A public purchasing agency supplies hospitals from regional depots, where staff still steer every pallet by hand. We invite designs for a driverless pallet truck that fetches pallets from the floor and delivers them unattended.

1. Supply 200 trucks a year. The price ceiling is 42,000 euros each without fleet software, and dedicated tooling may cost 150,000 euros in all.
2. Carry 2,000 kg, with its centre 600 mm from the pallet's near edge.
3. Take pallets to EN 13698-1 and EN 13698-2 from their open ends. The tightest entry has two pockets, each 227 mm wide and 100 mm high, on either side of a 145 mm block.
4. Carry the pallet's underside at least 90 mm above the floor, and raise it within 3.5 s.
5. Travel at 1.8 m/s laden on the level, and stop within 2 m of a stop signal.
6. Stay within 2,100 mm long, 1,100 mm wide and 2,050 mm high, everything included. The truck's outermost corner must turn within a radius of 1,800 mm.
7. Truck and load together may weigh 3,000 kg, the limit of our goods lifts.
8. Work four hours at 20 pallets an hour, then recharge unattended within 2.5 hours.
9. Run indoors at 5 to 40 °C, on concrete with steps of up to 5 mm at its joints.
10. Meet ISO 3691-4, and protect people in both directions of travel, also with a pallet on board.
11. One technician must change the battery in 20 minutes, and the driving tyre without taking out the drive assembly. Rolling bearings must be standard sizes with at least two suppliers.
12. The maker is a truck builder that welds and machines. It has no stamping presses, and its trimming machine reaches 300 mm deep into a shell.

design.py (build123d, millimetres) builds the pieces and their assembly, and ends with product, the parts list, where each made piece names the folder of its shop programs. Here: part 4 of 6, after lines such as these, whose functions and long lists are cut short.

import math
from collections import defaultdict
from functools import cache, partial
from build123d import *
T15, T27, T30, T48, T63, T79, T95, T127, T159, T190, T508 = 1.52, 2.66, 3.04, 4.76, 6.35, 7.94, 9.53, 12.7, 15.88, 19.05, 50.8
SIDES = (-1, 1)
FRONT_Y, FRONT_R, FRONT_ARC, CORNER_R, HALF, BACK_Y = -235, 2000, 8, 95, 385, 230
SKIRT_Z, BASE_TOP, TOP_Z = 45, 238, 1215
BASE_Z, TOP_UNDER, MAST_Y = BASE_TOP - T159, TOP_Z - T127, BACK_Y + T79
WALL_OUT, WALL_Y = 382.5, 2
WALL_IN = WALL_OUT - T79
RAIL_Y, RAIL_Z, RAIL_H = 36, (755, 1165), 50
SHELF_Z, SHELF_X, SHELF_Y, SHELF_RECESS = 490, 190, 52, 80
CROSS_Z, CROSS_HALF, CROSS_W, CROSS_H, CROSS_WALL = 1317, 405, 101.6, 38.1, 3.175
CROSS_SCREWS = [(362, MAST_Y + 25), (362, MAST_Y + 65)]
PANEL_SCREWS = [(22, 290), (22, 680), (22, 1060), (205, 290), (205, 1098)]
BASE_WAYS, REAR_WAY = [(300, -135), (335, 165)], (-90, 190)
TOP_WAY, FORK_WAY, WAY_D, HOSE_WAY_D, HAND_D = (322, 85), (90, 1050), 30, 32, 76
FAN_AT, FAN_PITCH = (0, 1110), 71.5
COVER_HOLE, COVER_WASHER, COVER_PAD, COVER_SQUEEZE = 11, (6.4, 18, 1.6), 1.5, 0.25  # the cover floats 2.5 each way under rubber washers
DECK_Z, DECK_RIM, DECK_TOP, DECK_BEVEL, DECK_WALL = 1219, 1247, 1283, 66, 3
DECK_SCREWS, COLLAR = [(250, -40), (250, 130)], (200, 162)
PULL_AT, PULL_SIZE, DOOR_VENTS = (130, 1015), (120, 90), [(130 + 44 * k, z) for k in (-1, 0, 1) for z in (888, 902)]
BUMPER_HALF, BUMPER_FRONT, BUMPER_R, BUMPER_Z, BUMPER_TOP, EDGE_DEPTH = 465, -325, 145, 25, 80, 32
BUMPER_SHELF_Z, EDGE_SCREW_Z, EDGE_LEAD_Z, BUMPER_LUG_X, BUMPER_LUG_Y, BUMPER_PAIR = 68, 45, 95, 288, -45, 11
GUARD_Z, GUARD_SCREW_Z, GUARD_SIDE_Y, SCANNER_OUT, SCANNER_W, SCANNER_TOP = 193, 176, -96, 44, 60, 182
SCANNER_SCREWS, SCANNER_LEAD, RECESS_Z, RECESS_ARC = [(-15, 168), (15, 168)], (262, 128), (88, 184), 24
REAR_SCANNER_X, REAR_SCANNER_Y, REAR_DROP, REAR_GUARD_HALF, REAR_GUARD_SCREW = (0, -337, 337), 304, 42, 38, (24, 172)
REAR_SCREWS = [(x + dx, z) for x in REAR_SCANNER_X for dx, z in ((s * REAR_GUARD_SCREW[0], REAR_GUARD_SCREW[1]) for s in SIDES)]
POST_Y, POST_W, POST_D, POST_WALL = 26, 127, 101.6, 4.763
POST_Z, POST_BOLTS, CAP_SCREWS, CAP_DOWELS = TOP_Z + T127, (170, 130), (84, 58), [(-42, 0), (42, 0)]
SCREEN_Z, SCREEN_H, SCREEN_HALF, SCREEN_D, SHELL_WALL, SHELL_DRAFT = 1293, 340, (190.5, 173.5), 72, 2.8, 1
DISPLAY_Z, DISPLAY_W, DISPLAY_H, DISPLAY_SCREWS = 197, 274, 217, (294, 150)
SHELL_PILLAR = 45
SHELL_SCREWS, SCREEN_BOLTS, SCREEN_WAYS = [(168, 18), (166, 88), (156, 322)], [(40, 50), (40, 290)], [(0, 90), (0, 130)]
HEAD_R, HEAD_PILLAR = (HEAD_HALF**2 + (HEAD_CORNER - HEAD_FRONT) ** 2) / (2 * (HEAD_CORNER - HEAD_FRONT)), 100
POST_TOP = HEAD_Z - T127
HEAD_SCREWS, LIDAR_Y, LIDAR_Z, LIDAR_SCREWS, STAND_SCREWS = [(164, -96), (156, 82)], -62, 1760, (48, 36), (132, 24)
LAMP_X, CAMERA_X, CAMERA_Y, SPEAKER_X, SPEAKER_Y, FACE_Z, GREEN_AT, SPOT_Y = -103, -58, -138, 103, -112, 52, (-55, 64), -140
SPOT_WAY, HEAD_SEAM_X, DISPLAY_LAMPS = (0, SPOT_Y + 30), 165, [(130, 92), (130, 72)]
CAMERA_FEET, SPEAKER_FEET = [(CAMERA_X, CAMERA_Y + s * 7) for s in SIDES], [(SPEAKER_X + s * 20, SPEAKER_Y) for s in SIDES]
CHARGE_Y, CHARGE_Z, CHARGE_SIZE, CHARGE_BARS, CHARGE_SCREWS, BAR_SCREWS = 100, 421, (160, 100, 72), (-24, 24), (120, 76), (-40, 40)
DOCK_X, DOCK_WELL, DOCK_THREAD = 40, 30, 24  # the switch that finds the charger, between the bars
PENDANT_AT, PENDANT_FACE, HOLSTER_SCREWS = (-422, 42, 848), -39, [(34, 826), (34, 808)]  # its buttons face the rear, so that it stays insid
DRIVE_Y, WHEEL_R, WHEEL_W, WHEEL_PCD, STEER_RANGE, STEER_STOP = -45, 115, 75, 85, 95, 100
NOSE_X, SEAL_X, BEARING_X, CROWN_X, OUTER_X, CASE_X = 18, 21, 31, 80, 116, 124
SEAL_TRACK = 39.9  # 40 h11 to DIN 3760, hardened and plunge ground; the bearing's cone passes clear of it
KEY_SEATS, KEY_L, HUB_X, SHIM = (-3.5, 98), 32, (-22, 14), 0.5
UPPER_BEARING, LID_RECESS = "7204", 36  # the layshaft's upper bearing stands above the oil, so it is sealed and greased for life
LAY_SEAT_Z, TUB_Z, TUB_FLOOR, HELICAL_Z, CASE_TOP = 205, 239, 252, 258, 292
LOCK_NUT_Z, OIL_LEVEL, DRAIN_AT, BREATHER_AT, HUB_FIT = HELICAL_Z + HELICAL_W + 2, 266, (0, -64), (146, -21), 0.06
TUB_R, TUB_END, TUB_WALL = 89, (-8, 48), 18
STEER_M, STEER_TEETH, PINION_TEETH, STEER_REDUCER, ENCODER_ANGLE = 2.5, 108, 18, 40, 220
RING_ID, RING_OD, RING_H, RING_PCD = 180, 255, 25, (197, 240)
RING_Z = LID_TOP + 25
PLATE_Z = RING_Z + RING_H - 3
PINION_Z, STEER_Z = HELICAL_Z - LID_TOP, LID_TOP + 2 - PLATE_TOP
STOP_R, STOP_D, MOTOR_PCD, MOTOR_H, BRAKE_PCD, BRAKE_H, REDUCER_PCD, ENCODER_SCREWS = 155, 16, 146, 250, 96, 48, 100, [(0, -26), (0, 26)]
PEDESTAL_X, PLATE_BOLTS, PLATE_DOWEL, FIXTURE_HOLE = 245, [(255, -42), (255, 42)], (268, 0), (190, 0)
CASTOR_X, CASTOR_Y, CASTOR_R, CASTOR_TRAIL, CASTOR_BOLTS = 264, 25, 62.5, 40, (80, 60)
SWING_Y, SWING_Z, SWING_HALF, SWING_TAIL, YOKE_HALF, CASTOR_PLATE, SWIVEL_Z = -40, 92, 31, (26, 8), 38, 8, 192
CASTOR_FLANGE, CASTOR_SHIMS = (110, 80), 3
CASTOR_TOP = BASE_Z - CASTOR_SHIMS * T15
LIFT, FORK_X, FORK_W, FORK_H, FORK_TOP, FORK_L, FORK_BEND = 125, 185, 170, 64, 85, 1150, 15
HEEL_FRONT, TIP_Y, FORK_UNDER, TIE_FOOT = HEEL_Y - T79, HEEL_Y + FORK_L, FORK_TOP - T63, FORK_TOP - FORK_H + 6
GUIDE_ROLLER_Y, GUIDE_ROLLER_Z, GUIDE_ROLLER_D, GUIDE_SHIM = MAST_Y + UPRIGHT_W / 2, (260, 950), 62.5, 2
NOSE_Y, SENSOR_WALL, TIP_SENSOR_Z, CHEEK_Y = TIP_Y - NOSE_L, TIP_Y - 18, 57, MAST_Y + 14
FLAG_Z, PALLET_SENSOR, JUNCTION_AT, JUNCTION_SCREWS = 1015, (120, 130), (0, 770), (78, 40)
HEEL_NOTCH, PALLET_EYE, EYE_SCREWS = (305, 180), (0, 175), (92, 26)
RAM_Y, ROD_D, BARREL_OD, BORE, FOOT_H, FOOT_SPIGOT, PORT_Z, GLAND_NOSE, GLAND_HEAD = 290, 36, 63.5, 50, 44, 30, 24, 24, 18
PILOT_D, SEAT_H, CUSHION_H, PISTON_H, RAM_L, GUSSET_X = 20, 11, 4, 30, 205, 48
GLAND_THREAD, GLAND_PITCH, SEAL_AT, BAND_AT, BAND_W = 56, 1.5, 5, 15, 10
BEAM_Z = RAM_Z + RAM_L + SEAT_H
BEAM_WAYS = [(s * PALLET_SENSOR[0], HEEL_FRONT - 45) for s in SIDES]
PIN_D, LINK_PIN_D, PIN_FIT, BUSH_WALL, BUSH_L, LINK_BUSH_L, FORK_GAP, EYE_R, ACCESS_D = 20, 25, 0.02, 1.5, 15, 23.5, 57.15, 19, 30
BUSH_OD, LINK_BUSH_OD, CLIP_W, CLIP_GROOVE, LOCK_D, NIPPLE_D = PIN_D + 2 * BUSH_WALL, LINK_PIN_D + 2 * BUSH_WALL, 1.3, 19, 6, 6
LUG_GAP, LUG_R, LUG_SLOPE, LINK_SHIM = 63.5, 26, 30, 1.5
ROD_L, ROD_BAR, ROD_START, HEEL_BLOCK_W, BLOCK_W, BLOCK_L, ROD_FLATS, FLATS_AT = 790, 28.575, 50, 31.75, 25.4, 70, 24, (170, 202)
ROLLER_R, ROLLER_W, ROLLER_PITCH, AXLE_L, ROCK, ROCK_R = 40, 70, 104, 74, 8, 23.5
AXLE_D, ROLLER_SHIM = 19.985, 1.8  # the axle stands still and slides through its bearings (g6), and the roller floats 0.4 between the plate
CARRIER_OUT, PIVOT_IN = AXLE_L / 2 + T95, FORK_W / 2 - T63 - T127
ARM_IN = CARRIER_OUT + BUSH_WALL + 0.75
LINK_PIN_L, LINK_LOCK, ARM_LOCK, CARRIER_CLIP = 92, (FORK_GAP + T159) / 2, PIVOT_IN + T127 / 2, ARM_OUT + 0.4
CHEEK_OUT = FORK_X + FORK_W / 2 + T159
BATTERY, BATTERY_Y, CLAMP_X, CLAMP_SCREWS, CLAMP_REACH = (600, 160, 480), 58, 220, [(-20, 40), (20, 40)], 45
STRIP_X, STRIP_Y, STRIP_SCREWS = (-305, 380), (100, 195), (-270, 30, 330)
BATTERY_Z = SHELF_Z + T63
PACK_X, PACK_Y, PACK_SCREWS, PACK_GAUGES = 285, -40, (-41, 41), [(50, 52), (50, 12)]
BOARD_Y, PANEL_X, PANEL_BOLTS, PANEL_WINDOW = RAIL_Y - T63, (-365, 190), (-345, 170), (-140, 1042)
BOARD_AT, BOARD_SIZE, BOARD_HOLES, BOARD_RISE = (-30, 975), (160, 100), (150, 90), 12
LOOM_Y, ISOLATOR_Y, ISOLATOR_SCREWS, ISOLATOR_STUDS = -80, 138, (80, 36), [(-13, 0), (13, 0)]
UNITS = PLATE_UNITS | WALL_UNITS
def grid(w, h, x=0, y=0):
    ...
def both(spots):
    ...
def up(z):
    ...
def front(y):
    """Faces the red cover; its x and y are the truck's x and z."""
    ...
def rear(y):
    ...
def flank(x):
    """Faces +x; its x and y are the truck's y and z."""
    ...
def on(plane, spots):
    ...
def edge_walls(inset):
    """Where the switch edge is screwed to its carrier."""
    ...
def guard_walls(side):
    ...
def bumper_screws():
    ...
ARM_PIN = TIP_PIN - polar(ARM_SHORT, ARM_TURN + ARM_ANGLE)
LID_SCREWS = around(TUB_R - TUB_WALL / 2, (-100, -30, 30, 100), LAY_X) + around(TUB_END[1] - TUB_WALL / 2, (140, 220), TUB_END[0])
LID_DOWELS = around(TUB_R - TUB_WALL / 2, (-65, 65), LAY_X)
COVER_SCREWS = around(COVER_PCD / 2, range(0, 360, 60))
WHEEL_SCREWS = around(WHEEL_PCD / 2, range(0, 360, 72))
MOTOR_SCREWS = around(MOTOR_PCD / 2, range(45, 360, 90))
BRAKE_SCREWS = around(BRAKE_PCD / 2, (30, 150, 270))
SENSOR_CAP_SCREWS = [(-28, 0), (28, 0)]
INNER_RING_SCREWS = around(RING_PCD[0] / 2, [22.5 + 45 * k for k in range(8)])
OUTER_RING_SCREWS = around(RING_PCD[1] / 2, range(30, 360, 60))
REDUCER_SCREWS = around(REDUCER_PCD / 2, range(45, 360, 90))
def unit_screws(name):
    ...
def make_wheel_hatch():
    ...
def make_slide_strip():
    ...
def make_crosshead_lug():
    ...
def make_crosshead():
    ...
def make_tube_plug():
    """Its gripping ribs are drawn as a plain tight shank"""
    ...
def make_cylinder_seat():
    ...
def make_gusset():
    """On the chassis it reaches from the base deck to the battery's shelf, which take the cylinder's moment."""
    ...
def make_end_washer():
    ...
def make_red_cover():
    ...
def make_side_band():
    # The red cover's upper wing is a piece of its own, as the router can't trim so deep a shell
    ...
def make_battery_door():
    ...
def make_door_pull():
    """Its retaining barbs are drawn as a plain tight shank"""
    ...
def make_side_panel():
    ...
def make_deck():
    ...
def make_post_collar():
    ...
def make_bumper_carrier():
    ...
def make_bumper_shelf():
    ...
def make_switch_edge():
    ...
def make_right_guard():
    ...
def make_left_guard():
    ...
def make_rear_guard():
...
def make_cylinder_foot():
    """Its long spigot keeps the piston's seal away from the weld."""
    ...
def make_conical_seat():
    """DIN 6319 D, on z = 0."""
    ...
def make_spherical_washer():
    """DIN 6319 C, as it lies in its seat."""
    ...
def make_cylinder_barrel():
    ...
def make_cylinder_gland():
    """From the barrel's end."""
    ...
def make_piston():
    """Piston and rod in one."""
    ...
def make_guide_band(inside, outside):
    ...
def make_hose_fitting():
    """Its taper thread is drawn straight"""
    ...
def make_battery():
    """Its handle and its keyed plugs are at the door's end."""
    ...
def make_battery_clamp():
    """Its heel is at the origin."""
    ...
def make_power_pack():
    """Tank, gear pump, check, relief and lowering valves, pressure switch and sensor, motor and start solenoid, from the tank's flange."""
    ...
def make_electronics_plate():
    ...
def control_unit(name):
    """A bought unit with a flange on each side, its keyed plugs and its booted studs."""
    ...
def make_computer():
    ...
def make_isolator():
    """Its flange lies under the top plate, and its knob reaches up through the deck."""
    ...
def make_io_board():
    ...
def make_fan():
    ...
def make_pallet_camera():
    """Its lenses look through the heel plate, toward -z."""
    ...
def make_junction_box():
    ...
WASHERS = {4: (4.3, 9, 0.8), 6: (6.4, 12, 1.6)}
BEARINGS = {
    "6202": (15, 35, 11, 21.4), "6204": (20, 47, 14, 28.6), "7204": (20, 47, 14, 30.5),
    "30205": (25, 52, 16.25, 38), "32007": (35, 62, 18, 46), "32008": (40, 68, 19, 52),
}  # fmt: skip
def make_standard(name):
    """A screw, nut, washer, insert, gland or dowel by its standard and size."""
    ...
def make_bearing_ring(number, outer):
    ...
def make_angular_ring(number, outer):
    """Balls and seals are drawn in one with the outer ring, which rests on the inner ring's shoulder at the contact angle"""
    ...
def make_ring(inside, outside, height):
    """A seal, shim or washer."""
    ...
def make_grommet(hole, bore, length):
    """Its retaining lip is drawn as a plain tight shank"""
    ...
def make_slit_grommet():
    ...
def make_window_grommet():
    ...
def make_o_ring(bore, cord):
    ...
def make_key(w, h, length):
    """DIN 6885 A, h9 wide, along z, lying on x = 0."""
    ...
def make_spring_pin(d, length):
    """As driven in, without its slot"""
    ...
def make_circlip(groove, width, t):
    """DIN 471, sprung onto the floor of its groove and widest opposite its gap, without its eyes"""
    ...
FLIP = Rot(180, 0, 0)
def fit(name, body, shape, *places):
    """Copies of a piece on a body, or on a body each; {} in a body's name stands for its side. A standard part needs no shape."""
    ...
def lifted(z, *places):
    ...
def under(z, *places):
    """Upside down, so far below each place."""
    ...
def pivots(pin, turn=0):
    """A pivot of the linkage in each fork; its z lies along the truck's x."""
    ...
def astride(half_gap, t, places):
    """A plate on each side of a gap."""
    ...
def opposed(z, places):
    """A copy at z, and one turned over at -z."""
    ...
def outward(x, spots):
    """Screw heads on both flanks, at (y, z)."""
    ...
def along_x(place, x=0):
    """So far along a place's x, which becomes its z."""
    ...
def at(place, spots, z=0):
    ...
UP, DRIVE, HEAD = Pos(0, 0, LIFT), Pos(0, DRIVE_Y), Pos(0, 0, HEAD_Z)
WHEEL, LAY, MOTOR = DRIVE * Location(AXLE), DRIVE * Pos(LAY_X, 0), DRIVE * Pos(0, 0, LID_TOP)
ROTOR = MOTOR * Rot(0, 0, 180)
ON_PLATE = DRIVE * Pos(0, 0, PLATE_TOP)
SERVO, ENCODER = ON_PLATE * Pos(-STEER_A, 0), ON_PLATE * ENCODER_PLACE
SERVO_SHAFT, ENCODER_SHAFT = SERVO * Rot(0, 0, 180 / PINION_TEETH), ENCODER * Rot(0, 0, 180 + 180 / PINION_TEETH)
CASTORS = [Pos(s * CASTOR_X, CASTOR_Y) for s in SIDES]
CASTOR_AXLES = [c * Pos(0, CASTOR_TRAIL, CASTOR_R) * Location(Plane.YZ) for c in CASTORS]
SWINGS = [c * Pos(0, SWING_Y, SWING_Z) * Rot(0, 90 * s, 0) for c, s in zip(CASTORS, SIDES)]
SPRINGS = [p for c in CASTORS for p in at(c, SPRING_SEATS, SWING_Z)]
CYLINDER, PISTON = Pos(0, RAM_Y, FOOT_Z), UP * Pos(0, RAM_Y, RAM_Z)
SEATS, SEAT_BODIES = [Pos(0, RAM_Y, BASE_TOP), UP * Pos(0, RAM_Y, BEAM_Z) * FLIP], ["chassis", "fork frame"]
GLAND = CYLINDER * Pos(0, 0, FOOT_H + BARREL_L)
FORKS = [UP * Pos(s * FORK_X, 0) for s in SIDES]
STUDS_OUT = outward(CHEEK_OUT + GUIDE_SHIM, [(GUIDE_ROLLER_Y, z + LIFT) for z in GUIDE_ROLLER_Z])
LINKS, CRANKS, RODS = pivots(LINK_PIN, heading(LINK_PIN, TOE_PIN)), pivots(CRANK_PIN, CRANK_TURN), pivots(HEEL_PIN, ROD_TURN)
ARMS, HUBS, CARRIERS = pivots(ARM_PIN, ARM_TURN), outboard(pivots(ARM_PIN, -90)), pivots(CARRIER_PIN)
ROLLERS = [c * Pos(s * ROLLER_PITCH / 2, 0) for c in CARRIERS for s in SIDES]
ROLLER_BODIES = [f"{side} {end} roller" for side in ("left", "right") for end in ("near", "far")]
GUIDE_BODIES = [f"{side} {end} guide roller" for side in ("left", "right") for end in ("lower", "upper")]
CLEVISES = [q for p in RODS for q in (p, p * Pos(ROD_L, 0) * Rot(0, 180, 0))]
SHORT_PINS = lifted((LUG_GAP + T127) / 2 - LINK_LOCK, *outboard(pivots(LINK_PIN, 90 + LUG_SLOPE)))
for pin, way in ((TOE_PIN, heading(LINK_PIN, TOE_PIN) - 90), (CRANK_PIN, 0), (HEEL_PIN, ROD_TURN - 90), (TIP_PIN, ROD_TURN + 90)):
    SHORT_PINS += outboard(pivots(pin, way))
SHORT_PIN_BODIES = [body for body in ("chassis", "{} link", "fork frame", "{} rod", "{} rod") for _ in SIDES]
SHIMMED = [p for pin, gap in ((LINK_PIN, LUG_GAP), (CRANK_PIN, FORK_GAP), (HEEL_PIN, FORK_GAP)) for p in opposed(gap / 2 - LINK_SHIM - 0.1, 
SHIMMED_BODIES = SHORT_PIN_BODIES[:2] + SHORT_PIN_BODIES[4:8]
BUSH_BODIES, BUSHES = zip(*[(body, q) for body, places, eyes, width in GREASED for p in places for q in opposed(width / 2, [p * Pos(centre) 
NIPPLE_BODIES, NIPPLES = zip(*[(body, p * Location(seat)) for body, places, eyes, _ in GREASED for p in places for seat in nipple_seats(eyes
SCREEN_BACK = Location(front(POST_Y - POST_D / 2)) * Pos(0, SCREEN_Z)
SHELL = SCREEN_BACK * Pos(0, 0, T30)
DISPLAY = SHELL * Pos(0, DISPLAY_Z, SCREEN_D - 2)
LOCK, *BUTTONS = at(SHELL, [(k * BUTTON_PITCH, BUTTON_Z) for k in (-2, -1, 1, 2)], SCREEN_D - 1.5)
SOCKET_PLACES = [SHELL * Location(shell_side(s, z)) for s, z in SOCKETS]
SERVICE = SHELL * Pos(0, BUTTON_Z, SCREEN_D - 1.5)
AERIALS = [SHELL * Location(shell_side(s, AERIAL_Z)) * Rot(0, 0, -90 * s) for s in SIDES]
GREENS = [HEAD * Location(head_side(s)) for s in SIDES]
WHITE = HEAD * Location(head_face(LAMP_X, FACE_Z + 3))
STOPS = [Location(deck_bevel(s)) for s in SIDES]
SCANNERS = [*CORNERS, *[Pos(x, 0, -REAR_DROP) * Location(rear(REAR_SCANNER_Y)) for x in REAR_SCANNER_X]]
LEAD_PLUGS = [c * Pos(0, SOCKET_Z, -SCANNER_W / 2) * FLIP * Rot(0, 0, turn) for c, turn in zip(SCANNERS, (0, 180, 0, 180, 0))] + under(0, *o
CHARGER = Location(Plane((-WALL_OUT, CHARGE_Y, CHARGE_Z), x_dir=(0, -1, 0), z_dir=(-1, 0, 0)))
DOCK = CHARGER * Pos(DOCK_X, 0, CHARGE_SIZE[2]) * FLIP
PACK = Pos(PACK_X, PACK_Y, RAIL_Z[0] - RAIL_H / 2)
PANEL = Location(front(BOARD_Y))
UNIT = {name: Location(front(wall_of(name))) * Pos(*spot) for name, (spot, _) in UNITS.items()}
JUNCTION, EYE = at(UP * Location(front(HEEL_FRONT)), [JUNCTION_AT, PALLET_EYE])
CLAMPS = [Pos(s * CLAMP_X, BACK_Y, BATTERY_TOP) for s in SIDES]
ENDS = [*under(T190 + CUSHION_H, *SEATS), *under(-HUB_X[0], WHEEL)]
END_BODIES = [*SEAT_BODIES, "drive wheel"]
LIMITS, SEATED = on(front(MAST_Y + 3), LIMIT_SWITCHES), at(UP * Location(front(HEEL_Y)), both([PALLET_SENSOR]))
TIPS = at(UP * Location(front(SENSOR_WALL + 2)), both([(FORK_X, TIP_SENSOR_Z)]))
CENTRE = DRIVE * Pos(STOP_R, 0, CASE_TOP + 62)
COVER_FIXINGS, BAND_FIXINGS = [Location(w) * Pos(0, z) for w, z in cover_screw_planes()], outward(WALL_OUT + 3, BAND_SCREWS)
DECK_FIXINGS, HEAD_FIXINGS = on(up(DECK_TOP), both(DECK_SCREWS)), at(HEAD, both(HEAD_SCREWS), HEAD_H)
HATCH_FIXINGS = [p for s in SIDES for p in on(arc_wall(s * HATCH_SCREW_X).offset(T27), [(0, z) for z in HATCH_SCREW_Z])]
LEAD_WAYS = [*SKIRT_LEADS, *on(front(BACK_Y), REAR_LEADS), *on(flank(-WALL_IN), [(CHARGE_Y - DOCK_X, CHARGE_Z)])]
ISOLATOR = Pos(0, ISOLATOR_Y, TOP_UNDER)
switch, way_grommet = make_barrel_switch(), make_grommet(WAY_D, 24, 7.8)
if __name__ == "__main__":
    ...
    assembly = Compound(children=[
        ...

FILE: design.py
        *fit("Crosshead lug", "chassis", make_crosshead_lug(), Pos(0, 0, CROSS_Z) * Rot(0, 180, 0), up(CROSS_Z - T127)),  # Crosshead lug
        *fit("Cylinder seat", "chassis", make_cylinder_seat(), up(BASE_TOP - T190)),  # Cylinder seat
        *fit("Gusset", "chassis", make_gusset(), *astride(GUSSET_X, T127, [Pos(0, MAST_Y, BASE_TOP) * Location(Plane.YZ)])),  # Gusset
        *fit("Crosshead", "chassis", make_crosshead(), Pos(0, BACK_Y + CROSS_W / 2, CROSS_Z + CROSS_H / 2)),  # Crosshead
        *fit("Crosshead screw", "chassis", None, *on(up(CROSS_Z + CROSS_WALL), both(CROSS_SCREWS))),  # Crosshead screw
        *fit("Tube plug", "chassis", make_tube_plug(), *opposed(CROSS_HALF, on(flank(0), [(BACK_Y + CROSS_W / 2, CROSS_Z + CROSS_H / 2)]))),  # Tube plug

        *fit("Red cover", "chassis", make_red_cover()),  # Red cover
        *fit("Cover pad", "chassis", make_ring(*COVER_WASHER[:2], COVER_PAD), *lifted(-COVER_SQUEEZE / 2, *COVER_FIXINGS)),  # Cover pad
        *fit("Cover washer", "chassis", make_ring(*COVER_WASHER), *lifted(COVER_PAD - COVER_SQUEEZE, *COVER_FIXINGS)),  # Cover washer
        *fit("Cover screw", "chassis", None, *lifted(COVER_PAD - COVER_SQUEEZE + COVER_WASHER[2], *COVER_FIXINGS)),  # Cover screw
        *fit("Side band", "chassis", make_side_band(), flank(-WALL_OUT - 3), flank(WALL_OUT)),  # Side band
        *fit("Band washer", "chassis", None, *BAND_FIXINGS),  # Band washer
        *fit("Band screw", "chassis", None, *lifted(WASHERS[6][2], *BAND_FIXINGS)),  # Band screw
        *fit("Side panel", "chassis", make_side_panel(), flank(-WALL_OUT - T15)),  # Side panel
        *fit("Battery door", "chassis", make_battery_door(), flank(WALL_OUT)),  # Battery door
        *fit("Door pull", "chassis", make_door_pull(), *on(flank(WALL_OUT + T15), [PULL_AT])),  # Door pull
        *fit("Panel screw", "chassis", None, *outward(WALL_OUT + T15, PANEL_SCREWS)),  # Panel screw
        *fit("Wheel hatch", "chassis", make_wheel_hatch()),  # Wheel hatch
        *fit("Hatch washer", "chassis", None, *HATCH_FIXINGS),  # Hatch washer
        *fit("Hatch screw", "chassis", None, *lifted(WASHERS[6][2], *HATCH_FIXINGS)),  # Hatch screw
        *fit("Deck", "chassis", make_deck()),  # Deck
        *fit("Post collar", "chassis", make_post_collar(), Pos(0, POST_Y, DECK_TOP)),  # Post collar
        *fit("Deck pillar", "chassis", make_pillar(6, DECK_TOP - DECK_WALL - TOP_Z), *on(up(TOP_Z), both(DECK_SCREWS))),  # Deck pillar
        *fit("Deck washer", "chassis", None, *DECK_FIXINGS),  # Deck washer
        *fit("Deck screw", "chassis", None, *lifted(WASHERS[6][2], *DECK_FIXINGS)),  # Deck screw
        *fit("Stop switch", "chassis", make_stop_switch(), *STOPS),  # Stop switch
        *fit("Stop button", "chassis", make_stop_button(), *STOPS),  # Stop button
        *fit("Stop nut", "chassis", make_ring_nut(22), *under(DECK_WALL, *STOPS)),  # Stop nut

        *fit("Bumper carrier", "chassis", make_bumper_carrier()),  # Bumper carrier
        *fit("Bumper shelf", "chassis", make_bumper_shelf(), up(BUMPER_SHELF_Z)),  # Bumper shelf
        *fit("Switch edge", "chassis", make_switch_edge()),  # Switch edge
        *fit("Edge screw", "chassis", None, *under(T48, *[Location(w) * Pos(0, EDGE_SCREW_Z) for w in edge_walls(EDGE_DEPTH)])),  # Edge screw
        *fit("Bumper screw", "chassis", None, *on(up(BUMPER_SHELF_Z + T48), bumper_screws())),  # Bumper screw
        *fit("Left guard", "chassis", make_left_guard()),  # Left guard
        *fit("Right guard", "chassis", make_right_guard()),  # Right guard
        *fit("Rear guard", "chassis", make_rear_guard(), *[Pos(x, 0) for x in REAR_SCANNER_X]),  # Rear guard
        *fit("Guard screw", "chassis", None, *[Location(w) * Pos(0, GUARD_SCREW_Z, T48) for s in SIDES for w in guard_walls(s)], *under(0, *on(front(MAST_Y + T48), REAR_SCREWS))),  # Guard screw
        *fit("Scanner hood", "chassis", make_scanner_hood(), *SCANNERS),  # Scanner hood
        *fit("Scanner", "chassis", make_scanner(), *SCANNERS),  # Scanner
        *fit("Scanner optic", "chassis", make_scanner_optic(), *SCANNERS),  # Scanner optic
        *fit("Lead plug", "chassis", make_lead_plug(), *LEAD_PLUGS),  # Lead plug
        *fit("Scanner screw", "chassis", None, *[p for c in SCANNERS for s in SIDES for p in at(c * Rot(0, s * 90, 0), SCANNER_SCREWS, SCANNER_W / 2 + T27)]),  # Scanner screw

        *fit("Post foot", "chassis", make_post_foot(), Pos(0, POST_Y, TOP_Z)),  # Post foot
        *fit("Post", "chassis", make_post(), Pos(0, POST_Y, POST_Z)),  # Post
        *fit("Post cap", "chassis", make_post_cap(), Pos(0, POST_Y, POST_TOP)),  # Post cap
        *fit("Post bolt", "chassis", None, *under(0, *on(up(TOP_UNDER), grid(*POST_BOLTS, 0, POST_Y)))),  # Post bolt
        *fit("Screen back", "chassis", make_screen_back(), SCREEN_BACK),  # Screen back
        *fit("Screen bolt", "chassis", None, *at(SHELL, both(SCREEN_BOLTS))),  # Screen bolt
        *fit("Screen shell", "chassis", make_screen_shell(), SHELL),  # Screen shell
        *fit("Shell insert", "chassis", None, *under(-SHELL_PILLAR, *at(SHELL, both(SHELL_SCREWS)))),  # Shell insert
        *fit("Shell pillar", "chassis", make_pillar(4, SHELL_PILLAR), *under(-SHELL_PILLAR, *at(SHELL, both(SHELL_SCREWS)))),  # Shell pillar
        *fit("Shell screw", "chassis", None, *under(0, *at(SCREEN_BACK, both(SHELL_SCREWS)))),  # Shell screw
        *fit("Display", "chassis", make_display(), DISPLAY),  # Display
        *fit("Display glass", "chassis", make_display_glass(), DISPLAY),  # Display glass
        *fit("Display screw", "chassis", None, *under(22, *at(DISPLAY, grid(*DISPLAY_SCREWS)))),  # Display screw
        *fit("Panel button", "chassis", make_panel_button(), *BUTTONS),  # Panel button
        *fit("Start lens", "chassis", make_button_lens(), BUTTONS[1]),  # Start lens
        *fit("Reset lens", "chassis", make_button_lens(), BUTTONS[2]),  # Reset lens
        *fit("Key switch", "chassis", make_key_switch(), LOCK),  # Key switch
        *fit("Switch key", "chassis", make_switch_key(), LOCK * Rot(0, 0, 50)),  # Switch key
        *fit("Button nut", "chassis", make_ring_nut(19), *under(SHELL_WALL, LOCK, *BUTTONS)),  # Button nut
        *fit("Panel socket", "chassis", make_panel_socket(), *SOCKET_PLACES, SERVICE),  # Panel socket
        *fit("Socket nut", "chassis", None, *under(SHELL_WALL, *SOCKET_PLACES, SERVICE)),  # Socket nut
        *fit("Aerial", "chassis", make_aerial(), *AERIALS),  # Aerial
        *fit("Aerial nut", "chassis", None, *under(SHELL_WALL, *AERIALS)),  # Aerial nut
        *fit("Sensor plate", "chassis", make_sensor_plate(), HEAD),  # Sensor plate
        *fit("Cap dowel", "chassis", None, *at(Pos(0, POST_Y, POST_TOP), CAP_DOWELS, 1)),  # Cap dowel
        *fit("Cap screw", "chassis", None, *at(HEAD, grid(*CAP_SCREWS, 0, POST_Y), T63)),  # Cap screw
        *fit("Lidar stand", "chassis", make_lidar_stand(), HEAD * Pos(0, LIDAR_Y, T63)),  # Lidar stand
        *fit("Stand screw", "chassis", None, *at(HEAD, grid(*STAND_SCREWS, 0, LIDAR_Y), T63 + T30)),  # Stand screw
        *fit("Lidar", "chassis", make_lidar(), Pos(0, LIDAR_Y, LIDAR_Z)),  # Lidar
        *fit("Lidar screw", "chassis", None, *under(T30, *on(up(LIDAR_Z), grid(*LIDAR_SCREWS, 0, LIDAR_Y)))),  # Lidar screw
        *fit("Camera", "chassis", make_camera(), HEAD * Pos(CAMERA_X, CAMERA_Y, T63)),  # Camera
        *fit("Speaker", "chassis", make_speaker(), HEAD * Pos(SPEAKER_X, SPEAKER_Y, T63)),  # Speaker
        *fit("Sensor screw", "chassis", None, *under(0, *at(HEAD, CAMERA_FEET, 0) + at(HEAD, SPEAKER_FEET, 0))),  # Sensor screw
        *fit("Spot lamp", "chassis", make_spot_lamp(), HEAD * Pos(0, SPOT_Y)),  # Spot lamp
        *fit("Spot lens", "chassis", make_spot_lens(), HEAD * Pos(0, SPOT_Y)),  # Spot lens
        *fit("Spot lamp nut", "chassis", None, HEAD * Pos(0, SPOT_Y, T63)),  # Spot lamp nut
        *fit("Head shell", "chassis", make_head_shell(), HEAD),  # Head shell
        *fit("Head pillar", "chassis", make_pillar(4, HEAD_PILLAR), *at(HEAD, both(HEAD_SCREWS), T63)),  # Head pillar
        *fit("Head washer", "chassis", None, *HEAD_FIXINGS),  # Head washer
        *fit("Head screw", "chassis", None, *lifted(WASHERS[4][2], *HEAD_FIXINGS)),  # Head screw
        *fit("Signal lamp", "chassis", make_signal_lamp(), *GREENS),  # Signal lamp
        *fit("Signal lens", "chassis", make_signal_lens(), *GREENS),  # Signal lens
        *fit("Lamp nut", "chassis", None, *under(SHELL_WALL, *GREENS)),  # Lamp nut
        *fit("White lamp", "chassis", make_white_lamp(), WHITE),  # White lamp
        *fit("White lens", "chassis", make_white_lens(), WHITE),  # White lens
        *fit("White lamp nut", "chassis", make_ring_nut(30), *under(SHELL_WALL + 0.56, WHITE)),  # White lamp nut

        *fit("Charging block", "chassis", make_charging_block(), CHARGER),  # Charging block
        *fit("Block screw", "chassis", None, *under(T79, *at(CHARGER, grid(*CHARGE_SCREWS)))),  # Block screw
        *fit("Dock switch", "chassis", switch, DOCK),  # Dock switch
        *fit("Dock nut", "chassis", None, *lifted(DOCK_THREAD, DOCK)),  # Dock nut
        *fit("Charging bar", "chassis", make_charging_bar(), *at(CHARGER, [(0, z) for z in CHARGE_BARS], CHARGE_SIZE[2])),  # Charging bar
        *fit("Bar ferrule", "chassis", make_ring(8.5, 12, 25), *under(-CHARGE_SIZE[2], *at(CHARGER, [(0, z) for z in CHARGE_BARS]))),  # Bar ferrule
        *fit("Bar screw", "chassis", None, *at(CHARGER, [(x, z) for z in CHARGE_BARS for x in BAR_SCREWS], CHARGE_SIZE[2] + T63)),  # Bar screw
        *fit("Holster", "chassis", make_holster(), Pos(PENDANT_AT)),  # Holster
        *fit("Holster screw", "chassis", None, *outward(WALL_OUT + T15 + T48, HOLSTER_SCREWS)[:2]),  # Holster screw
        *fit("Pendant", "chassis", make_pendant(), Pos(PENDANT_AT) * Rot(0, 0, -90)),  # Pendant
        *fit("Pendant stop", "chassis", make_pendant_stop(), Pos(PENDANT_AT) * Rot(0, 0, -90)),  # Pendant stop
        *fit("Pendant knob", "chassis", make_pendant_knob(), Pos(PENDANT_AT) * Rot(0, 0, -90)),  # Pendant knob
        *fit("Pendant plug", "chassis", make_pendant_plug(), SOCKET_PLACES[0]),  # Pendant plug

        *fit("End washer", END_BODIES, make_end_washer(), *ENDS),  # End washer
        *fit("End screw", END_BODIES, None, *lifted(T48, *ENDS)),  # End screw
        *fit("Pedestal dowel", "chassis", None, *at(DRIVE, both([PLATE_DOWEL]), PLATE_Z - T190)),  # Pedestal dowel
        *fit("Drive plate screw", "chassis", None, *at(ON_PLATE, both(PLATE_BOLTS))),  # Drive plate screw
        *fit("Drive plate", "chassis", make_drive_plate(), DRIVE * Pos(0, 0, PLATE_Z)),  # Drive plate
        *fit("Stop block", "chassis", make_stop_block(), DRIVE * Rot(0, 0, -STEER_STOP) * Pos(0, 0, PLATE_Z) * FLIP, DRIVE * Rot(0, 0, STEER_STOP) * Pos(0, 0, PLATE_Z - T190)),  # Stop block
        *fit("Slewing outer ring", "chassis", make_slewing_outer(), DRIVE * Pos(0, 0, RING_Z)),  # Slewing outer ring
        *fit("Outer ring screw", "chassis", None, *at(ON_PLATE, OUTER_RING_SCREWS)),  # Outer ring screw
        *fit("Steering motor", "chassis", make_steering_motor(), SERVO),  # Steering motor
        *fit("Reducer screw", "chassis", None, *at(SERVO, REDUCER_SCREWS, 10)),  # Reducer screw
        *fit("Steering shaft", "steering pinion", make_steering_shaft(), SERVO_SHAFT),  # Steering shaft
        *fit("Steering key", "steering pinion", make_key(6, 6, 32), SERVO_SHAFT * Pos(6.5, 0, STEER_Z + 24)),  # Steering key
        *fit("Steering pinion", "steering pinion", make_steering_pinion(), SERVO_SHAFT * Pos(0, 0, STEER_Z)),  # Steering pinion
        *fit("Pinion washer", "steering pinion", make_ring(6.6, 28, 3), SERVO_SHAFT * Pos(0, 0, STEER_Z - 3)),  # Pinion washer
        *fit("Pinion screw", "steering pinion", None, *under(3 - STEER_Z, SERVO_SHAFT)),  # Pinion screw
        *fit("Steering encoder", "chassis", make_steering_encoder(), ENCODER),  # Steering encoder
        *fit("Encoder screw", "chassis", None, *at(ENCODER, ENCODER_SCREWS, 4)),  # Encoder screw
        *fit("Encoder shaft", "encoder pinion", make_encoder_shaft(), ENCODER_SHAFT),  # Encoder shaft
        *fit("Encoder key", "encoder pinion", make_key(3, 3, 16), ENCODER_SHAFT * Pos(3.2, 0, STEER_Z + 20)),  # Encoder key
        *fit("Encoder pinion", "encoder pinion", make_encoder_pinion(), ENCODER_SHAFT * Pos(0, 0, STEER_Z + 8)),  # Encoder pinion
        *fit("Pinion set screw", "encoder pinion", None, ENCODER_SHAFT * Pos(-14, 0, STEER_Z + 30) * Rot(0, -90, 0)),  # Pinion set screw
        *fit("Inductive switch", "chassis", switch, CENTRE, *LIMITS),  # Inductive switch
        *fit("Optical switch", "fork frame", switch, *SEATED, *TIPS),  # Optical switch
        *fit("Switch nut", ["chassis"] * 3 + ["fork frame"] * 4, None, ON_PLATE * Pos(STOP_R, 0), *lifted(T79 + 3, *LIMITS), *lifted(T79, *SEATED), *lifted(T48 + 2, *TIPS)),  # Switch nut

        *fit("Gear case", "steering", make_gear_case(), DRIVE),  # Gear case
        *fit("Shaft seal", "steering", make_ring(SEAL_TRACK, 55, 7), WHEEL * Pos(0, 0, SEAL_X)),  # Shaft seal
        *fit("Wheel bearing shim", "steering", make_ring(55, 67.8, SHIM), WHEEL * Pos(0, 0, BEARING_X - SHIM)),  # Wheel bearing shim
        *fit("Cover bearing shim", "steering", make_ring(50, 61.8, SHIM), WHEEL * Pos(0, 0, OUTER_X + 18)),  # Cover bearing shim
        *fit("Lower bearing shim", "steering", make_ring(42, 51.8, SHIM), LAY * Pos(0, 0, LAY_SEAT_Z - SHIM)),  # Lower bearing shim
        *fit("Upper bearing shim", "steering", make_ring(37, 46.8, SHIM), LAY * Pos(0, 0, CASE_TOP + BEARINGS[UPPER_BEARING][2])),  # Upper bearing shim
        *fit("Wheel bearing cup", "steering", make_bearing_ring("32008", True), WHEEL * Pos(0, 0, BEARING_X)),  # Wheel bearing cup
        *fit("Wheel bearing cone", "drive wheel", make_bearing_ring("32008", False), WHEEL * Pos(0, 0, BEARING_X)),  # Wheel bearing cone
        *fit("Cover bearing cup", "steering", make_bearing_ring("32007", True), WHEEL * Pos(0, 0, OUTER_X)),  # Cover bearing cup
        *fit("Cover bearing cone", "drive wheel", make_bearing_ring("32007", False), WHEEL * Pos(0, 0, OUTER_X)),  # Cover bearing cone
        *fit("Wheel shaft", "drive wheel", make_wheel_shaft(), WHEEL),  # Wheel shaft
        *fit("Wheel key", "drive wheel", make_key(10, 8, KEY_L), *[WHEEL * Pos(12.5, 0, z) for z in KEY_SEATS]),  # Wheel key
        *fit("Crown wheel", "drive wheel", make_crown_wheel(), WHEEL),  # Crown wheel
        *fit("Wheel hub", "drive wheel", make_wheel_hub(), WHEEL),  # Wheel hub
        *fit("Wheel centre", "drive wheel", make_wheel_centre(), WHEEL),  # Wheel centre
        *fit("Drive tyre", "drive wheel", make_drive_tyre(), WHEEL),  # Drive tyre
        *fit("Wheel screw", "drive wheel", None, *under(12, *at(WHEEL, WHEEL_SCREWS))),  # Wheel screw
        *fit("Side cover", "steering", make_side_cover(), WHEEL * Pos(0, 0, CASE_X)),  # Side cover
        *fit("Cover O-ring", "steering", make_o_ring(156, 2.5), WHEEL * Pos(0, 0, CASE_X - 4.3)),  # Cover O-ring
        *fit("Side cover screw", "steering", None, *at(WHEEL, COVER_SCREWS, CASE_X + 8)),  # Side cover screw
        *fit("Oil plug", "steering", make_standard("ISO4026 M10x10"), WHEEL * Pos(*DRAIN_AT, CASE_X + 8), along_x(LAY * Pos(0, 0, OIL_LEVEL), TUB_R - 0.5)),  # Oil plug
        *fit("Breather", "steering", make_breather(), MOTOR * Pos(*BREATHER_AT)),  # Breather
        *fit("Bevel pinion", "layshaft", make_bevel_pinion(), LAY),  # Bevel pinion
        *fit("Lower bearing outer", "steering", make_bearing_ring("30205", True), LAY * Pos(0, 0, LAY_SEAT_Z)),  # Lower bearing outer
        *fit("Lower bearing inner", "layshaft", make_bearing_ring("30205", False), LAY * Pos(0, 0, LAY_SEAT_Z)),  # Lower bearing inner
        *fit("Gear spacer", "layshaft", make_gear_spacer(), LAY),  # Gear spacer
        *fit("Layshaft key", "layshaft", make_key(8, 7, 22), LAY * Pos(8.5, 0, HELICAL_Z + 12.5)),  # Layshaft key
        *fit("Helical wheel", "layshaft", make_helical_wheel(), LAY * Pos(0, 0, HELICAL_Z)),  # Helical wheel
        *fit("Upper bearing outer", "steering", make_angular_ring(UPPER_BEARING, True), LAY * Pos(0, 0, CASE_TOP)),  # Upper bearing outer
        *fit("Upper bearing inner", "layshaft", make_angular_ring(UPPER_BEARING, False), LAY * Pos(0, 0, CASE_TOP)),  # Upper bearing inner
        *fit("Lock nut", "layshaft", make_lock_nut(), LAY * Pos(0, 0, LOCK_NUT_Z)),  # Lock nut
        *fit("Lid dowel", "steering", None, *at(DRIVE, LID_DOWELS, CASE_TOP - 11)),  # Lid dowel
        *fit("Case lid", "steering", make_case_lid(), DRIVE * Pos(0, 0, CASE_TOP)),  # Case lid
        *fit("Lid screw", "steering", None, *at(MOTOR, LID_SCREWS, -8.5)),  # Lid screw
        *fit("Stop pin", "steering", None, DRIVE * Pos(STOP_R, 0, CASE_TOP)),  # Stop pin
        *fit("Drive motor", "steering", make_drive_motor(), MOTOR),  # Drive motor
        *fit("Motor screw", "steering", None, *at(MOTOR, MOTOR_SCREWS, 10)),  # Motor screw
        *fit("Motor rotor", "rotor", make_motor_rotor(), ROTOR),  # Motor rotor
        *fit("Motor key", "rotor", make_key(5, 5, 20), ROTOR * Pos(5, 0, PINION_Z + 13)),  # Motor key
        *fit("Motor pinion", "rotor", make_motor_pinion(), ROTOR * Pos(0, 0, PINION_Z)),  # Motor pinion
        *fit("Pinion circlip", "rotor", make_circlip(15.2, 2.2, 1), ROTOR * Pos(0, 0, PINION_Z - 1)),  # Pinion circlip
        *fit("Brake key", "rotor", make_key(6, 6, 18), ROTOR * Pos(5.5, 0, MOTOR_H + 11)),  # Brake key
        *fit("Brake disc", "rotor", make_brake_disc(), ROTOR * Pos(0, 0, MOTOR_H)),  # Brake disc
        *fit("Brake", "steering", make_brake(), MOTOR * Pos(0, 0, MOTOR_H)),  # Brake
        *fit("Brake screw", "steering", None, *at(MOTOR, BRAKE_SCREWS, MOTOR_H + BRAKE_H)),  # Brake screw
        *fit("Encoder magnet", "rotor", make_ring(0, 6, 3), MOTOR * Pos(0, 0, MOTOR_H + BRAKE_H + 2)),  # Encoder magnet
        *fit("Motor encoder", "steering", make_motor_encoder(), MOTOR * Pos(0, 0, MOTOR_H + BRAKE_H)),  # Motor encoder
        *fit("Encoder screw", "steering", None, *at(MOTOR, SENSOR_CAP_SCREWS, MOTOR_H + BRAKE_H + 4)),  # Encoder screw
        *fit("Steering gear", "steering", make_steering_gear(), MOTOR),  # Steering gear
        *fit("Slewing inner ring", "steering", make_slewing_inner(), DRIVE * Pos(0, 0, RING_Z)),  # Slewing inner ring
        *fit("Inner ring screw", "steering", None, *at(DRIVE, INNER_RING_SCREWS, RING_Z + RING_H)),  # Inner ring screw

        *fit("Castor shim", "chassis", make_castor_shim(), *[c * Pos(0, 0, BASE_Z - (k + 1) * T15) for c in CASTORS for k in range(CASTOR_SHIMS)]),  # Castor shim
        *fit("Castor plate", "chassis", make_castor_plate(), *CASTORS),  # Castor plate
        *fit("Castor bolt", "chassis", None, *under(CASTOR_PLATE - CASTOR_TOP, *[p for c in CASTORS for p in at(c, grid(*CASTOR_BOLTS))])),  # Castor bolt
        *fit("Castor fork", "{} castor", make_castor_fork(), *CASTORS),  # Castor fork
        *fit("Castor pin", "{} castor", make_castor_pin(), *SWINGS),  # Castor pin
        *fit("Castor circlip", "{} castor", make_circlip(15.2, 2.2, 1), *lifted(-YOKE_HALF - 1, *SWINGS)),  # Castor circlip
        *fit("Suspension spring", "{} castor", make_suspension_spring(), *SPRINGS),  # Suspension spring
        *fit("Castor arm", "{} suspension", make_castor_arm(), *CASTORS),  # Castor arm

        *fit("Castor wheel", "{} castor wheel", make_castor_wheel(), *CASTOR_AXLES),  # Castor wheel
        *fit("Castor bearing outer", "{} castor wheel", make_bearing_ring("6202", True), *opposed(9, CASTOR_AXLES)),  # Castor bearing outer
        *fit("Castor bearing inner", "{} suspension", make_bearing_ring("6202", False), *opposed(9, CASTOR_AXLES)),  # Castor bearing inner
        *fit("Castor bush", "{} suspension", make_castor_bush(), *opposed(0, CASTOR_AXLES)),  # Castor bush
        *fit("Castor shield", "{} suspension", make_castor_shield(), *opposed(0, CASTOR_AXLES)),  # Castor shield
        *fit("Castor axle", "{} suspension", None, *opposed(SWING_HALF, CASTOR_AXLES)[::3]),  # Castor axle
        *fit("Castor nut", "{} suspension", None, *opposed(SWING_HALF, CASTOR_AXLES)[1:3]),  # Castor nut

        *fit("Cylinder foot", "chassis", make_cylinder_foot(), CYLINDER),  # Cylinder foot
        *fit("Cylinder barrel", "chassis", make_cylinder_barrel(), CYLINDER * Pos(0, 0, FOOT_H)),  # Cylinder barrel
        *fit("Cylinder gland", "chassis", make_cylinder_gland(), GLAND),  # Cylinder gland
        *fit("Rod guide ring", "chassis", make_guide_band(ROD_D + 0.08, ROD_D + 3), GLAND * Pos(0, 0, -BAND_W)),  # Rod guide ring
        *fit("Wiper", "chassis", make_ring(ROD_D - 1.2, 44, 7), GLAND * Pos(0, 0, GLAND_HEAD - 5)),  # Wiper
        *fit("Hose fitting", "chassis", make_hose_fitting(), CYLINDER * Location(front(0.5 - BARREL_OD / 2)) * Pos(0, PORT_Z)),  # Hose fitting
        *fit("Piston", "fork frame", make_piston(), PISTON),  # Piston
        *fit("Piston seal", "fork frame", make_ring(BORE - 8, BORE + 1, 5.6), PISTON * Pos(0, 0, SEAL_AT + 0.35)),  # Piston seal
        *fit("Piston guide ring", "fork frame", make_guide_band(BORE - 3, BORE - 0.08), PISTON * Pos(0, 0, BAND_AT)),  # Piston guide ring
        *fit("Conical seat", SEAT_BODIES, make_conical_seat(), *SEATS),  # Conical seat
        *fit("Spherical washer", SEAT_BODIES, make_spherical_washer(), *SEATS),  # Spherical washer
        *fit("Cushion", SEAT_BODIES, make_ring(PILOT_D + 1, 44, CUSHION_H + 0.6), *under(T190 - 0.3, *SEATS)),  # Cushion

        *fit("Heel plate", "fork frame", make_heel_plate(), UP),  # Heel plate
        *fit("Fork", "fork frame", make_fork(), *FORKS),  # Fork
        *fit("Fork nose", "fork frame", make_fork_nose(), *FORKS),  # Fork nose
        *fit("Fork tie", "fork frame", make_fork_tie(), *astride(FORK_X - FORK_W / 2 - T127, T127, [UP * Location(Plane.YZ)])),  # Fork tie
        *fit("Pivot plate", "fork frame", make_pivot_plate(), *astride(PIVOT_IN, T127, pivots(ARM_PIN))),  # Pivot plate
        *fit("Cheek", "fork frame", make_cheek(), *astride(CHEEK_OUT - T159, T159, [UP * Location(Plane.YZ)])),  # Cheek
        *fit("Crank lug", "fork frame", make_crank_lug(), *astride(FORK_GAP / 2, T159, [f * Location(Plane.YZ) for f in FORKS])),  # Crank lug
        *fit("Ram beam", "fork frame", make_ram_beam(), UP * Pos(0, 0, BEAM_Z)),  # Ram beam
        *fit("Beam web", "fork frame", make_beam_web(), UP * Location(front(CHEEK_Y + T127)) * Pos(0, BEAM_Z)),  # Beam web
        *fit("Gusset", "fork frame", make_gusset(), *astride(GUSSET_X, T127, [UP * Pos(0, HEEL_FRONT, BEAM_Z + T190) * Rot(0, 0, 180) * Location(Plane.YZ)])),  # Gusset
        *fit("Guide stud", "fork frame", make_guide_stud(), *STUDS_OUT),  # Guide stud
        *fit("Guide shim", "fork frame", make_ring(20.2, 48, GUIDE_SHIM), *lifted(-GUIDE_SHIM, *STUDS_OUT)),  # Guide shim
        *fit("Guide roller", GUIDE_BODIES, make_guide_roller(), *STUDS_OUT),  # Guide roller
        *fit("Guide nut", "fork frame", None, *under(T159 + GUIDE_SHIM, *STUDS_OUT)),  # Guide nut
        *fit("Junction box", "fork frame", make_junction_box(), JUNCTION),  # Junction box
        *fit("Junction screw", "fork frame", None, *at(JUNCTION, grid(*JUNCTION_SCREWS), 4)),  # Junction screw
        *fit("Pallet camera", "fork frame", make_pallet_camera(), EYE),  # Pallet camera
        *fit("Camera screw", "fork frame", None, *at(EYE, grid(*EYE_SCREWS), 4)),  # Camera screw
        *fit("Link plate", "{} link", make_link_plate(), *astride(FORK_GAP / 2, T159, LINKS)),  # Link plate
        *fit("Link block", "{} link", make_link_block(), *LINKS),  # Link block
        *fit("Crank", "{} crank", make_crank(), *CRANKS),  # Crank
        *fit("Rod bar", "{} rod", make_rod_bar(), *[along_x(p) for p in RODS]),  # Rod bar
        *fit("Rod nut", "{} rod", make_rod_nut(), *[along_x(p, ROD_START + BLOCK_L) for p in RODS]),  # Rod nut
        *fit("Tip nut", "{} rod", make_tip_nut(), *[along_x(p, ROD_START + BLOCK_L) for p in CLEVISES[1::2]]),  # Tip nut
        *fit("Heel block", "{} rod", make_heel_block(), *RODS),  # Heel block
        *fit("Rod block", "{} rod", make_rod_block(), *CLEVISES[1::2]),  # Rod block
        *fit("Rod clevis", "{} rod", make_rod_clevis(), *astride(FORK_GAP / 2, T159, CLEVISES)),  # Rod clevis
        *fit("Roller arm", "{} roller arm", make_roller_arm(), *ARMS),  # Roller arm
        *fit("Carrier plate", "{} carrier", make_carrier_plate(), *opposed(AXLE_L / 2, CARRIERS)),  # Carrier plate
        *fit("Rock pin", "{} carrier", make_spring_pin(6, 20), *opposed(AXLE_L / 2 + 10.3, [c * Pos(ROCK_R, 0) for c in CARRIERS])),  # Rock pin
        *fit("Roller axle", "{} carrier", make_roller_axle(), *ROLLERS),  # Roller axle
        *fit("Axle screw", "{} carrier", None, *opposed(CARRIER_OUT, ROLLERS)),  # Axle screw
        *fit("Roller shim", "{} carrier", make_ring(20.2, 28, ROLLER_SHIM), *opposed(ROLLER_W / 2, ROLLERS)),  # Roller shim
        *fit("Roller bearing inner", "{} carrier", make_bearing_ring("6204", False), *opposed(ROLLER_W / 2 - 14, ROLLERS)),  # Roller bearing inner
        *fit("Roller bearing outer", [b for b in ROLLER_BODIES for _ in SIDES], make_bearing_ring("6204", True), *opposed(ROLLER_W / 2 - 14, ROLLERS)),  # Roller bearing outer
        *fit("Load roller", ROLLER_BODIES, make_load_roller(), *ROLLERS),  # Load roller
        *fit("Link pin", SHORT_PIN_BODIES, make_link_pin(), *SHORT_PINS),  # Link pin
        *fit("Link shim", [b for b in SHIMMED_BODIES for _ in SIDES], make_ring(LINK_PIN_D + 0.2, 35, LINK_SHIM), *SHIMMED),  # Link shim
        *fit("Arm pin", "fork frame", make_arm_pin(), *HUBS),  # Arm pin
        *fit("Carrier pin", "{} carrier", make_carrier_pin(), *CARRIERS),  # Carrier pin
        *fit("Spring pin", "fork frame", make_spring_pin(LOCK_D, 30), *[along_x(p, -7) for p in lifted(ARM_LOCK, *HUBS)]),  # Spring pin
        *fit("Lock pin", SHORT_PIN_BODIES, make_spring_pin(LOCK_D, 32), *[along_x(p) for p in lifted(LINK_LOCK, *SHORT_PINS)]),  # Lock pin
        *fit("Carrier circlip", "{} carrier", make_circlip(CLIP_GROOVE, 2.6, 1.2), *opposed(CARRIER_CLIP, CARRIERS)),  # Carrier circlip
        *fit("Pivot bush", BUSH_BODIES, make_flanged_bush(LINK_PIN_D, LINK_BUSH_L), *BUSHES),  # Pivot bush
        *fit("Grease nipple", NIPPLE_BODIES, make_grease_nipple(), *NIPPLES),  # Grease nipple
        *fit("Arm bush", "{} roller arm", make_flanged_bush(PIN_D, BUSH_L), *opposed(-ARM_IN, CARRIERS)),  # Arm bush

        *fit("Slide strip", "chassis", make_slide_strip(), *on(up(SHELF_Z), [(0, y) for y in STRIP_Y])),  # Slide strip
        *fit("Strip screw", "chassis", None, *on(up(BATTERY_Z), [(x, y) for x in STRIP_SCREWS for y in STRIP_Y])),  # Strip screw
        *fit("Battery", "chassis", make_battery()),  # Battery
        *fit("Battery clamp", "chassis", make_battery_clamp(), *CLAMPS),  # Battery clamp
        *fit("Clamp screw", "chassis", None, *[p for c in CLAMPS for p in at(c * Location(front(-T48)), CLAMP_SCREWS)]),  # Clamp screw
        *fit("Battery screw", "chassis", None, *[c * Pos(0, -CLAMP_REACH, T48) for c in CLAMPS]),  # Battery screw
        *fit("Power pack", "chassis", make_power_pack(), PACK),  # Power pack
        *fit("Pack screw", "chassis", None, *on(rear(RAIL_Y + T79), [(-PACK_X - x, RAIL_Z[0]) for x in PACK_SCREWS])),  # Pack screw
        *fit("Electronics plate", "chassis", make_electronics_plate(), front(RAIL_Y)),  # Electronics plate
        *fit("Plate screw", "chassis", None, *at(PANEL, [(x, z) for x in PANEL_BOLTS for z in RAIL_Z])),  # Plate screw
        *fit("Traction drive", "chassis", control_unit("Traction drive"), UNIT["Traction drive"]),  # Traction drive
        *fit("Steering drive", "chassis", control_unit("Steering drive"), UNIT["Steering drive"]),  # Steering drive
        *fit("Safety controller", "chassis", control_unit("Safety controller"), UNIT["Safety controller"]),  # Safety controller
        *fit("Computer", "chassis", make_computer(), UNIT["Computer"]),  # Computer
        *fit("Router", "chassis", control_unit("Router"), UNIT["Router"]),  # Router
        *fit("Converter", "chassis", control_unit("Converter"), UNIT["Converter"]),  # Converter
        *fit("Isolator", "chassis", make_isolator(), ISOLATOR),  # Isolator
        *fit("Isolator screw", "chassis", None, *under(4, *at(ISOLATOR, grid(*ISOLATOR_SCREWS)))),  # Isolator screw
        *fit("Branch fuses", "chassis", control_unit("Branch fuses"), UNIT["Branch fuses"]),  # Branch fuses
        *fit("Fuse holder", "chassis", control_unit("Fuse holder"), UNIT["Fuse holder"]),  # Fuse holder
        *fit("Charge fuse", "chassis", control_unit("Charge fuse"), UNIT["Charge fuse"]),  # Charge fuse
        *fit("Charge contactor", "chassis", control_unit("Charge contactor"), UNIT["Charge contactor"]),  # Charge contactor
        *fit("Brake buffer", "chassis", control_unit("Brake buffer"), UNIT["Brake buffer"]),  # Brake buffer
        *fit("Precharge unit", "chassis", control_unit("Precharge unit"), UNIT["Precharge unit"]),  # Precharge unit
        *fit("Contactor", "chassis", control_unit("Contactor-1"), UNIT["Contactor-1"], UNIT["Contactor-2"]),  # Contactor
        *fit("Unit screw", "chassis", None, *[p for name in UNITS for p in at(UNIT[name], unit_screws(name), 4)]),  # Unit screw
        *fit("Board pillar", "chassis", make_pillar(3, BOARD_RISE), *at(PANEL, grid(*BOARD_HOLES, *BOARD_AT))),  # Board pillar
        *fit("IO board", "chassis", make_io_board(), PANEL * Pos(*BOARD_AT, BOARD_RISE)),  # IO board
        *fit("Board screw", "chassis", None, *at(PANEL, grid(*BOARD_HOLES, *BOARD_AT), BOARD_RISE + 1.6)),  # Board screw
        *fit("Fan", "chassis", make_fan(), *on(front(BACK_Y), [FAN_AT])),  # Fan
        *fit("Fan screw", "chassis", None, *on(front(BACK_Y - 25), grid(FAN_PITCH, FAN_PITCH, *FAN_AT))),  # Fan screw
        *fit("Cable gland", "chassis", None, *on(front(BACK_Y), both([FORK_WAY]))),  # Cable gland
        *fit("Slit grommet", "chassis", make_slit_grommet(), *LEAD_WAYS),  # Slit grommet
        *fit("Small grommet", "chassis", make_grommet(12, 6, 9.4), HEAD * Pos(*SPOT_WAY, T63)),  # Small grommet
        *fit("Large grommet", "chassis", make_grommet(18, 11, 7.8), *on(flank(-WALL_IN), [(CHARGE_Y, CHARGE_Z + z) for z in CHARGE_BARS])),  # Large grommet
        *fit("Base grommet", "chassis", way_grommet, *on(up(BASE_TOP), both(BASE_WAYS) + [REAR_WAY])),  # Base grommet
        *fit("Top grommet", "chassis", make_grommet(HAND_D, HAND_D - 4, 7.8), *on(up(TOP_Z), both([TOP_WAY]))),  # Top grommet
        *fit("Screen grommet", "chassis", way_grommet, *at(SHELL, SCREEN_WAYS)),  # Screen grommet
        *fit("Beam grommet", "fork frame", way_grommet, *at(UP, BEAM_WAYS, BEAM_Z + T190)),  # Beam grommet
        *fit("Window grommet", "chassis", make_window_grommet(), PANEL * Pos(*PANEL_WINDOW)),  # Window grommet
    ])  # fmt: skip

    # 42CrMo4 is bought, or comes from the foundry, quenched and tempered
    S235, S355, C45, ALLOY, BLACK, BRIGHT, ZINC = "mild steel S235", "structural steel S355", "steel C45", "alloy steel 42CrMo4", "black paint", "steel", "zinc steel"
    CHASSIS = "Skirt, Recess plate, Base deck, Bulkhead, Side plate, Top plate, Rail, Battery shelf, Cover tab, Pedestal, Pedestal pad, Link lug, Bumper lug, Upright, Crosshead lug, Cylinder seat, Gusset"
    MADE = {
        CHASSIS: (S235, BLACK),
        "Crosshead, Side panel, Battery door, Wheel hatch, Bumper carrier, Bumper shelf, Left guard, Right guard, Rear guard, Scanner hood, Post foot, Post, Post cap, Holster": (S235, BLACK),
        "Heel plate, Fork nose, Pivot plate, Cheek, Crank lug, Ram beam, Beam web, Drive plate, Stop block": (S235, BLACK),
        "Fork, Fork tie, Crank, Link plate, Link block, Heel block, Rod block, Rod clevis, Cylinder foot, Cylinder barrel": (S355, BLACK),
        "Roller arm": (ALLOY, BLACK),
        "Rod bar": (C45, ZINC),
        "Carrier plate": (S355, ZINC),
        "End washer, Castor shim, Battery clamp, Case lid, Side cover, Cylinder gland": (S235, ZINC),
        "Wheel shaft, Wheel hub, Gear spacer, Roller axle, Encoder pinion": (C45, BRIGHT),
        "Steering gear, Link pin, Arm pin, Carrier pin": (ALLOY, BRIGHT),
        "Helical wheel, Motor pinion, Steering pinion": ("case-hardening steel 16MnCr5", BRIGHT),
        "Piston": (C45, "chrome"),
        "Gear case": ("cast iron", "dark grey paint"),
        "Suspension spring": ("spring steel", "blackened steel"),
        "Red cover, Side band": ("ABS", "#e01b22 plastic"),
        "Deck, Post collar, Screen shell, Head shell": ("ABS", "#1b1c20 plastic"),
        "Screen back, Sensor plate": ("aluminium 5052-H32", BLACK),
        "Lidar stand, Electronics plate": ("aluminium 5052-H32", "aluminium"),
        "Charging block, Slide strip": ("acetal (POM)", "black plastic"),
        "Charging bar": ("copper", "copper"),
        "IO board": ("FR4", "green plastic"),
    }
    # What it is sold as, then each of its pieces with finish and grams; the ball bearings are sealed (2RS)
    BOUGHT = {
        "brushless traction motor 24 V 2 kW 3000 rpm, with shaft seal": {"Drive motor": ("aluminium", 14500), "Motor rotor": (BRIGHT, 800)},
        "two-stage spring-applied brake 24 V 2 x 15 W, 10 + 10 N m": {"Brake": (ZINC, 1900), "Brake disc": ("dark grey plastic", 250)},
        "two-channel safety magnetic encoder 5 V 4096 counts": {"Motor encoder": ("black plastic", 70)},
        "MAGNET 6x3": {"Encoder magnet": ("nickel", 0.6)},
        "spiral bevel reducer set 7:43": {"Crown wheel": (BRIGHT, 1900), "Bevel pinion": (BRIGHT, 530)},
        "polyurethane drive wheel 230 x 75": {"Wheel centre": ("dark grey paint", 5200), "Drive tyre": ("#c9862b polyurethane", 1150)},
        f"steering servo 24 V 400 W with planetary reducer {STEER_REDUCER}:1": {"Steering motor": ("black paint", 3900), "Steering shaft": (BRIGHT, 330)},
        "two-channel safety absolute multi-turn encoder 24 V, PL d": {"Steering encoder": ("aluminium", 140), "Encoder shaft": (BRIGHT, 45)},
        "sealed slewing ring bearing 180 x 255 x 25": {"Slewing inner ring": (BRIGHT, 2100), "Slewing outer ring": (BRIGHT, 2750)},
        "tapered roller bearing 32008": {"Wheel bearing cup": (BRIGHT, 110), "Wheel bearing cone": (BRIGHT, 160)},
        "tapered roller bearing 32007": {"Cover bearing cup": (BRIGHT, 90), "Cover bearing cone": (BRIGHT, 130)},
        "tapered roller bearing 30205": {"Lower bearing outer": (BRIGHT, 55), "Lower bearing inner": (BRIGHT, 95)},
        "angular contact ball bearing 7204-B-2RS, sealed and greased for life": {"Upper bearing outer": (BRIGHT, 66), "Upper bearing inner": (BRIGHT, 44)},
        "lock nut KM5, M25 x 1.5": {"Lock nut": (BRIGHT, 28)},
        "BEARING 6202": {"Castor bearing outer": (BRIGHT, 28), "Castor bearing inner": (BRIGHT, 17)},
        "BEARING 6204": {"Roller bearing outer": (BRIGHT, 65), "Roller bearing inner": (BRIGHT, 40)},
        "radial shaft seal 40 x 55 x 7 NBR": {"Shaft seal": ("black rubber", 14)},
        "ORING 156x2.5": {"Cover O-ring": ("black rubber", 3)},
        "parallel key DIN 6885 A 10 x 8 x 32": {"Wheel key": (BRIGHT, 19)},
        "parallel key DIN 6885 A 8 x 7 x 22": {"Layshaft key": (BRIGHT, 9)},
        "parallel key DIN 6885 A 6 x 6 x 32": {"Steering key": (BRIGHT, 9)},
        "parallel key DIN 6885 A 6 x 6 x 18": {"Brake key": (BRIGHT, 5)},
        "parallel key DIN 6885 A 5 x 5 x 20": {"Motor key": (BRIGHT, 4)},
        "parallel key DIN 6885 A 3 x 3 x 16": {"Encoder key": (BRIGHT, 1)},
        "circlip DIN 471 20 x 1.2": {"Carrier circlip": ("blackened steel", 1.2)},
        "circlip DIN 471 16 x 1": {"Pinion circlip": ("blackened steel", 0.6), "Castor circlip": ("blackened steel", 0.6)},
        # The shims are picked to set the bevel set's backlash, the bearings' preload, and 0.3 of side play at each guide roller and link
        "shim ring DIN 988 55 x 68 x 0.5": {"Wheel bearing shim": (BRIGHT, 5)},
        "shim ring DIN 988 50 x 62 x 0.5": {"Cover bearing shim": (BRIGHT, 4)},
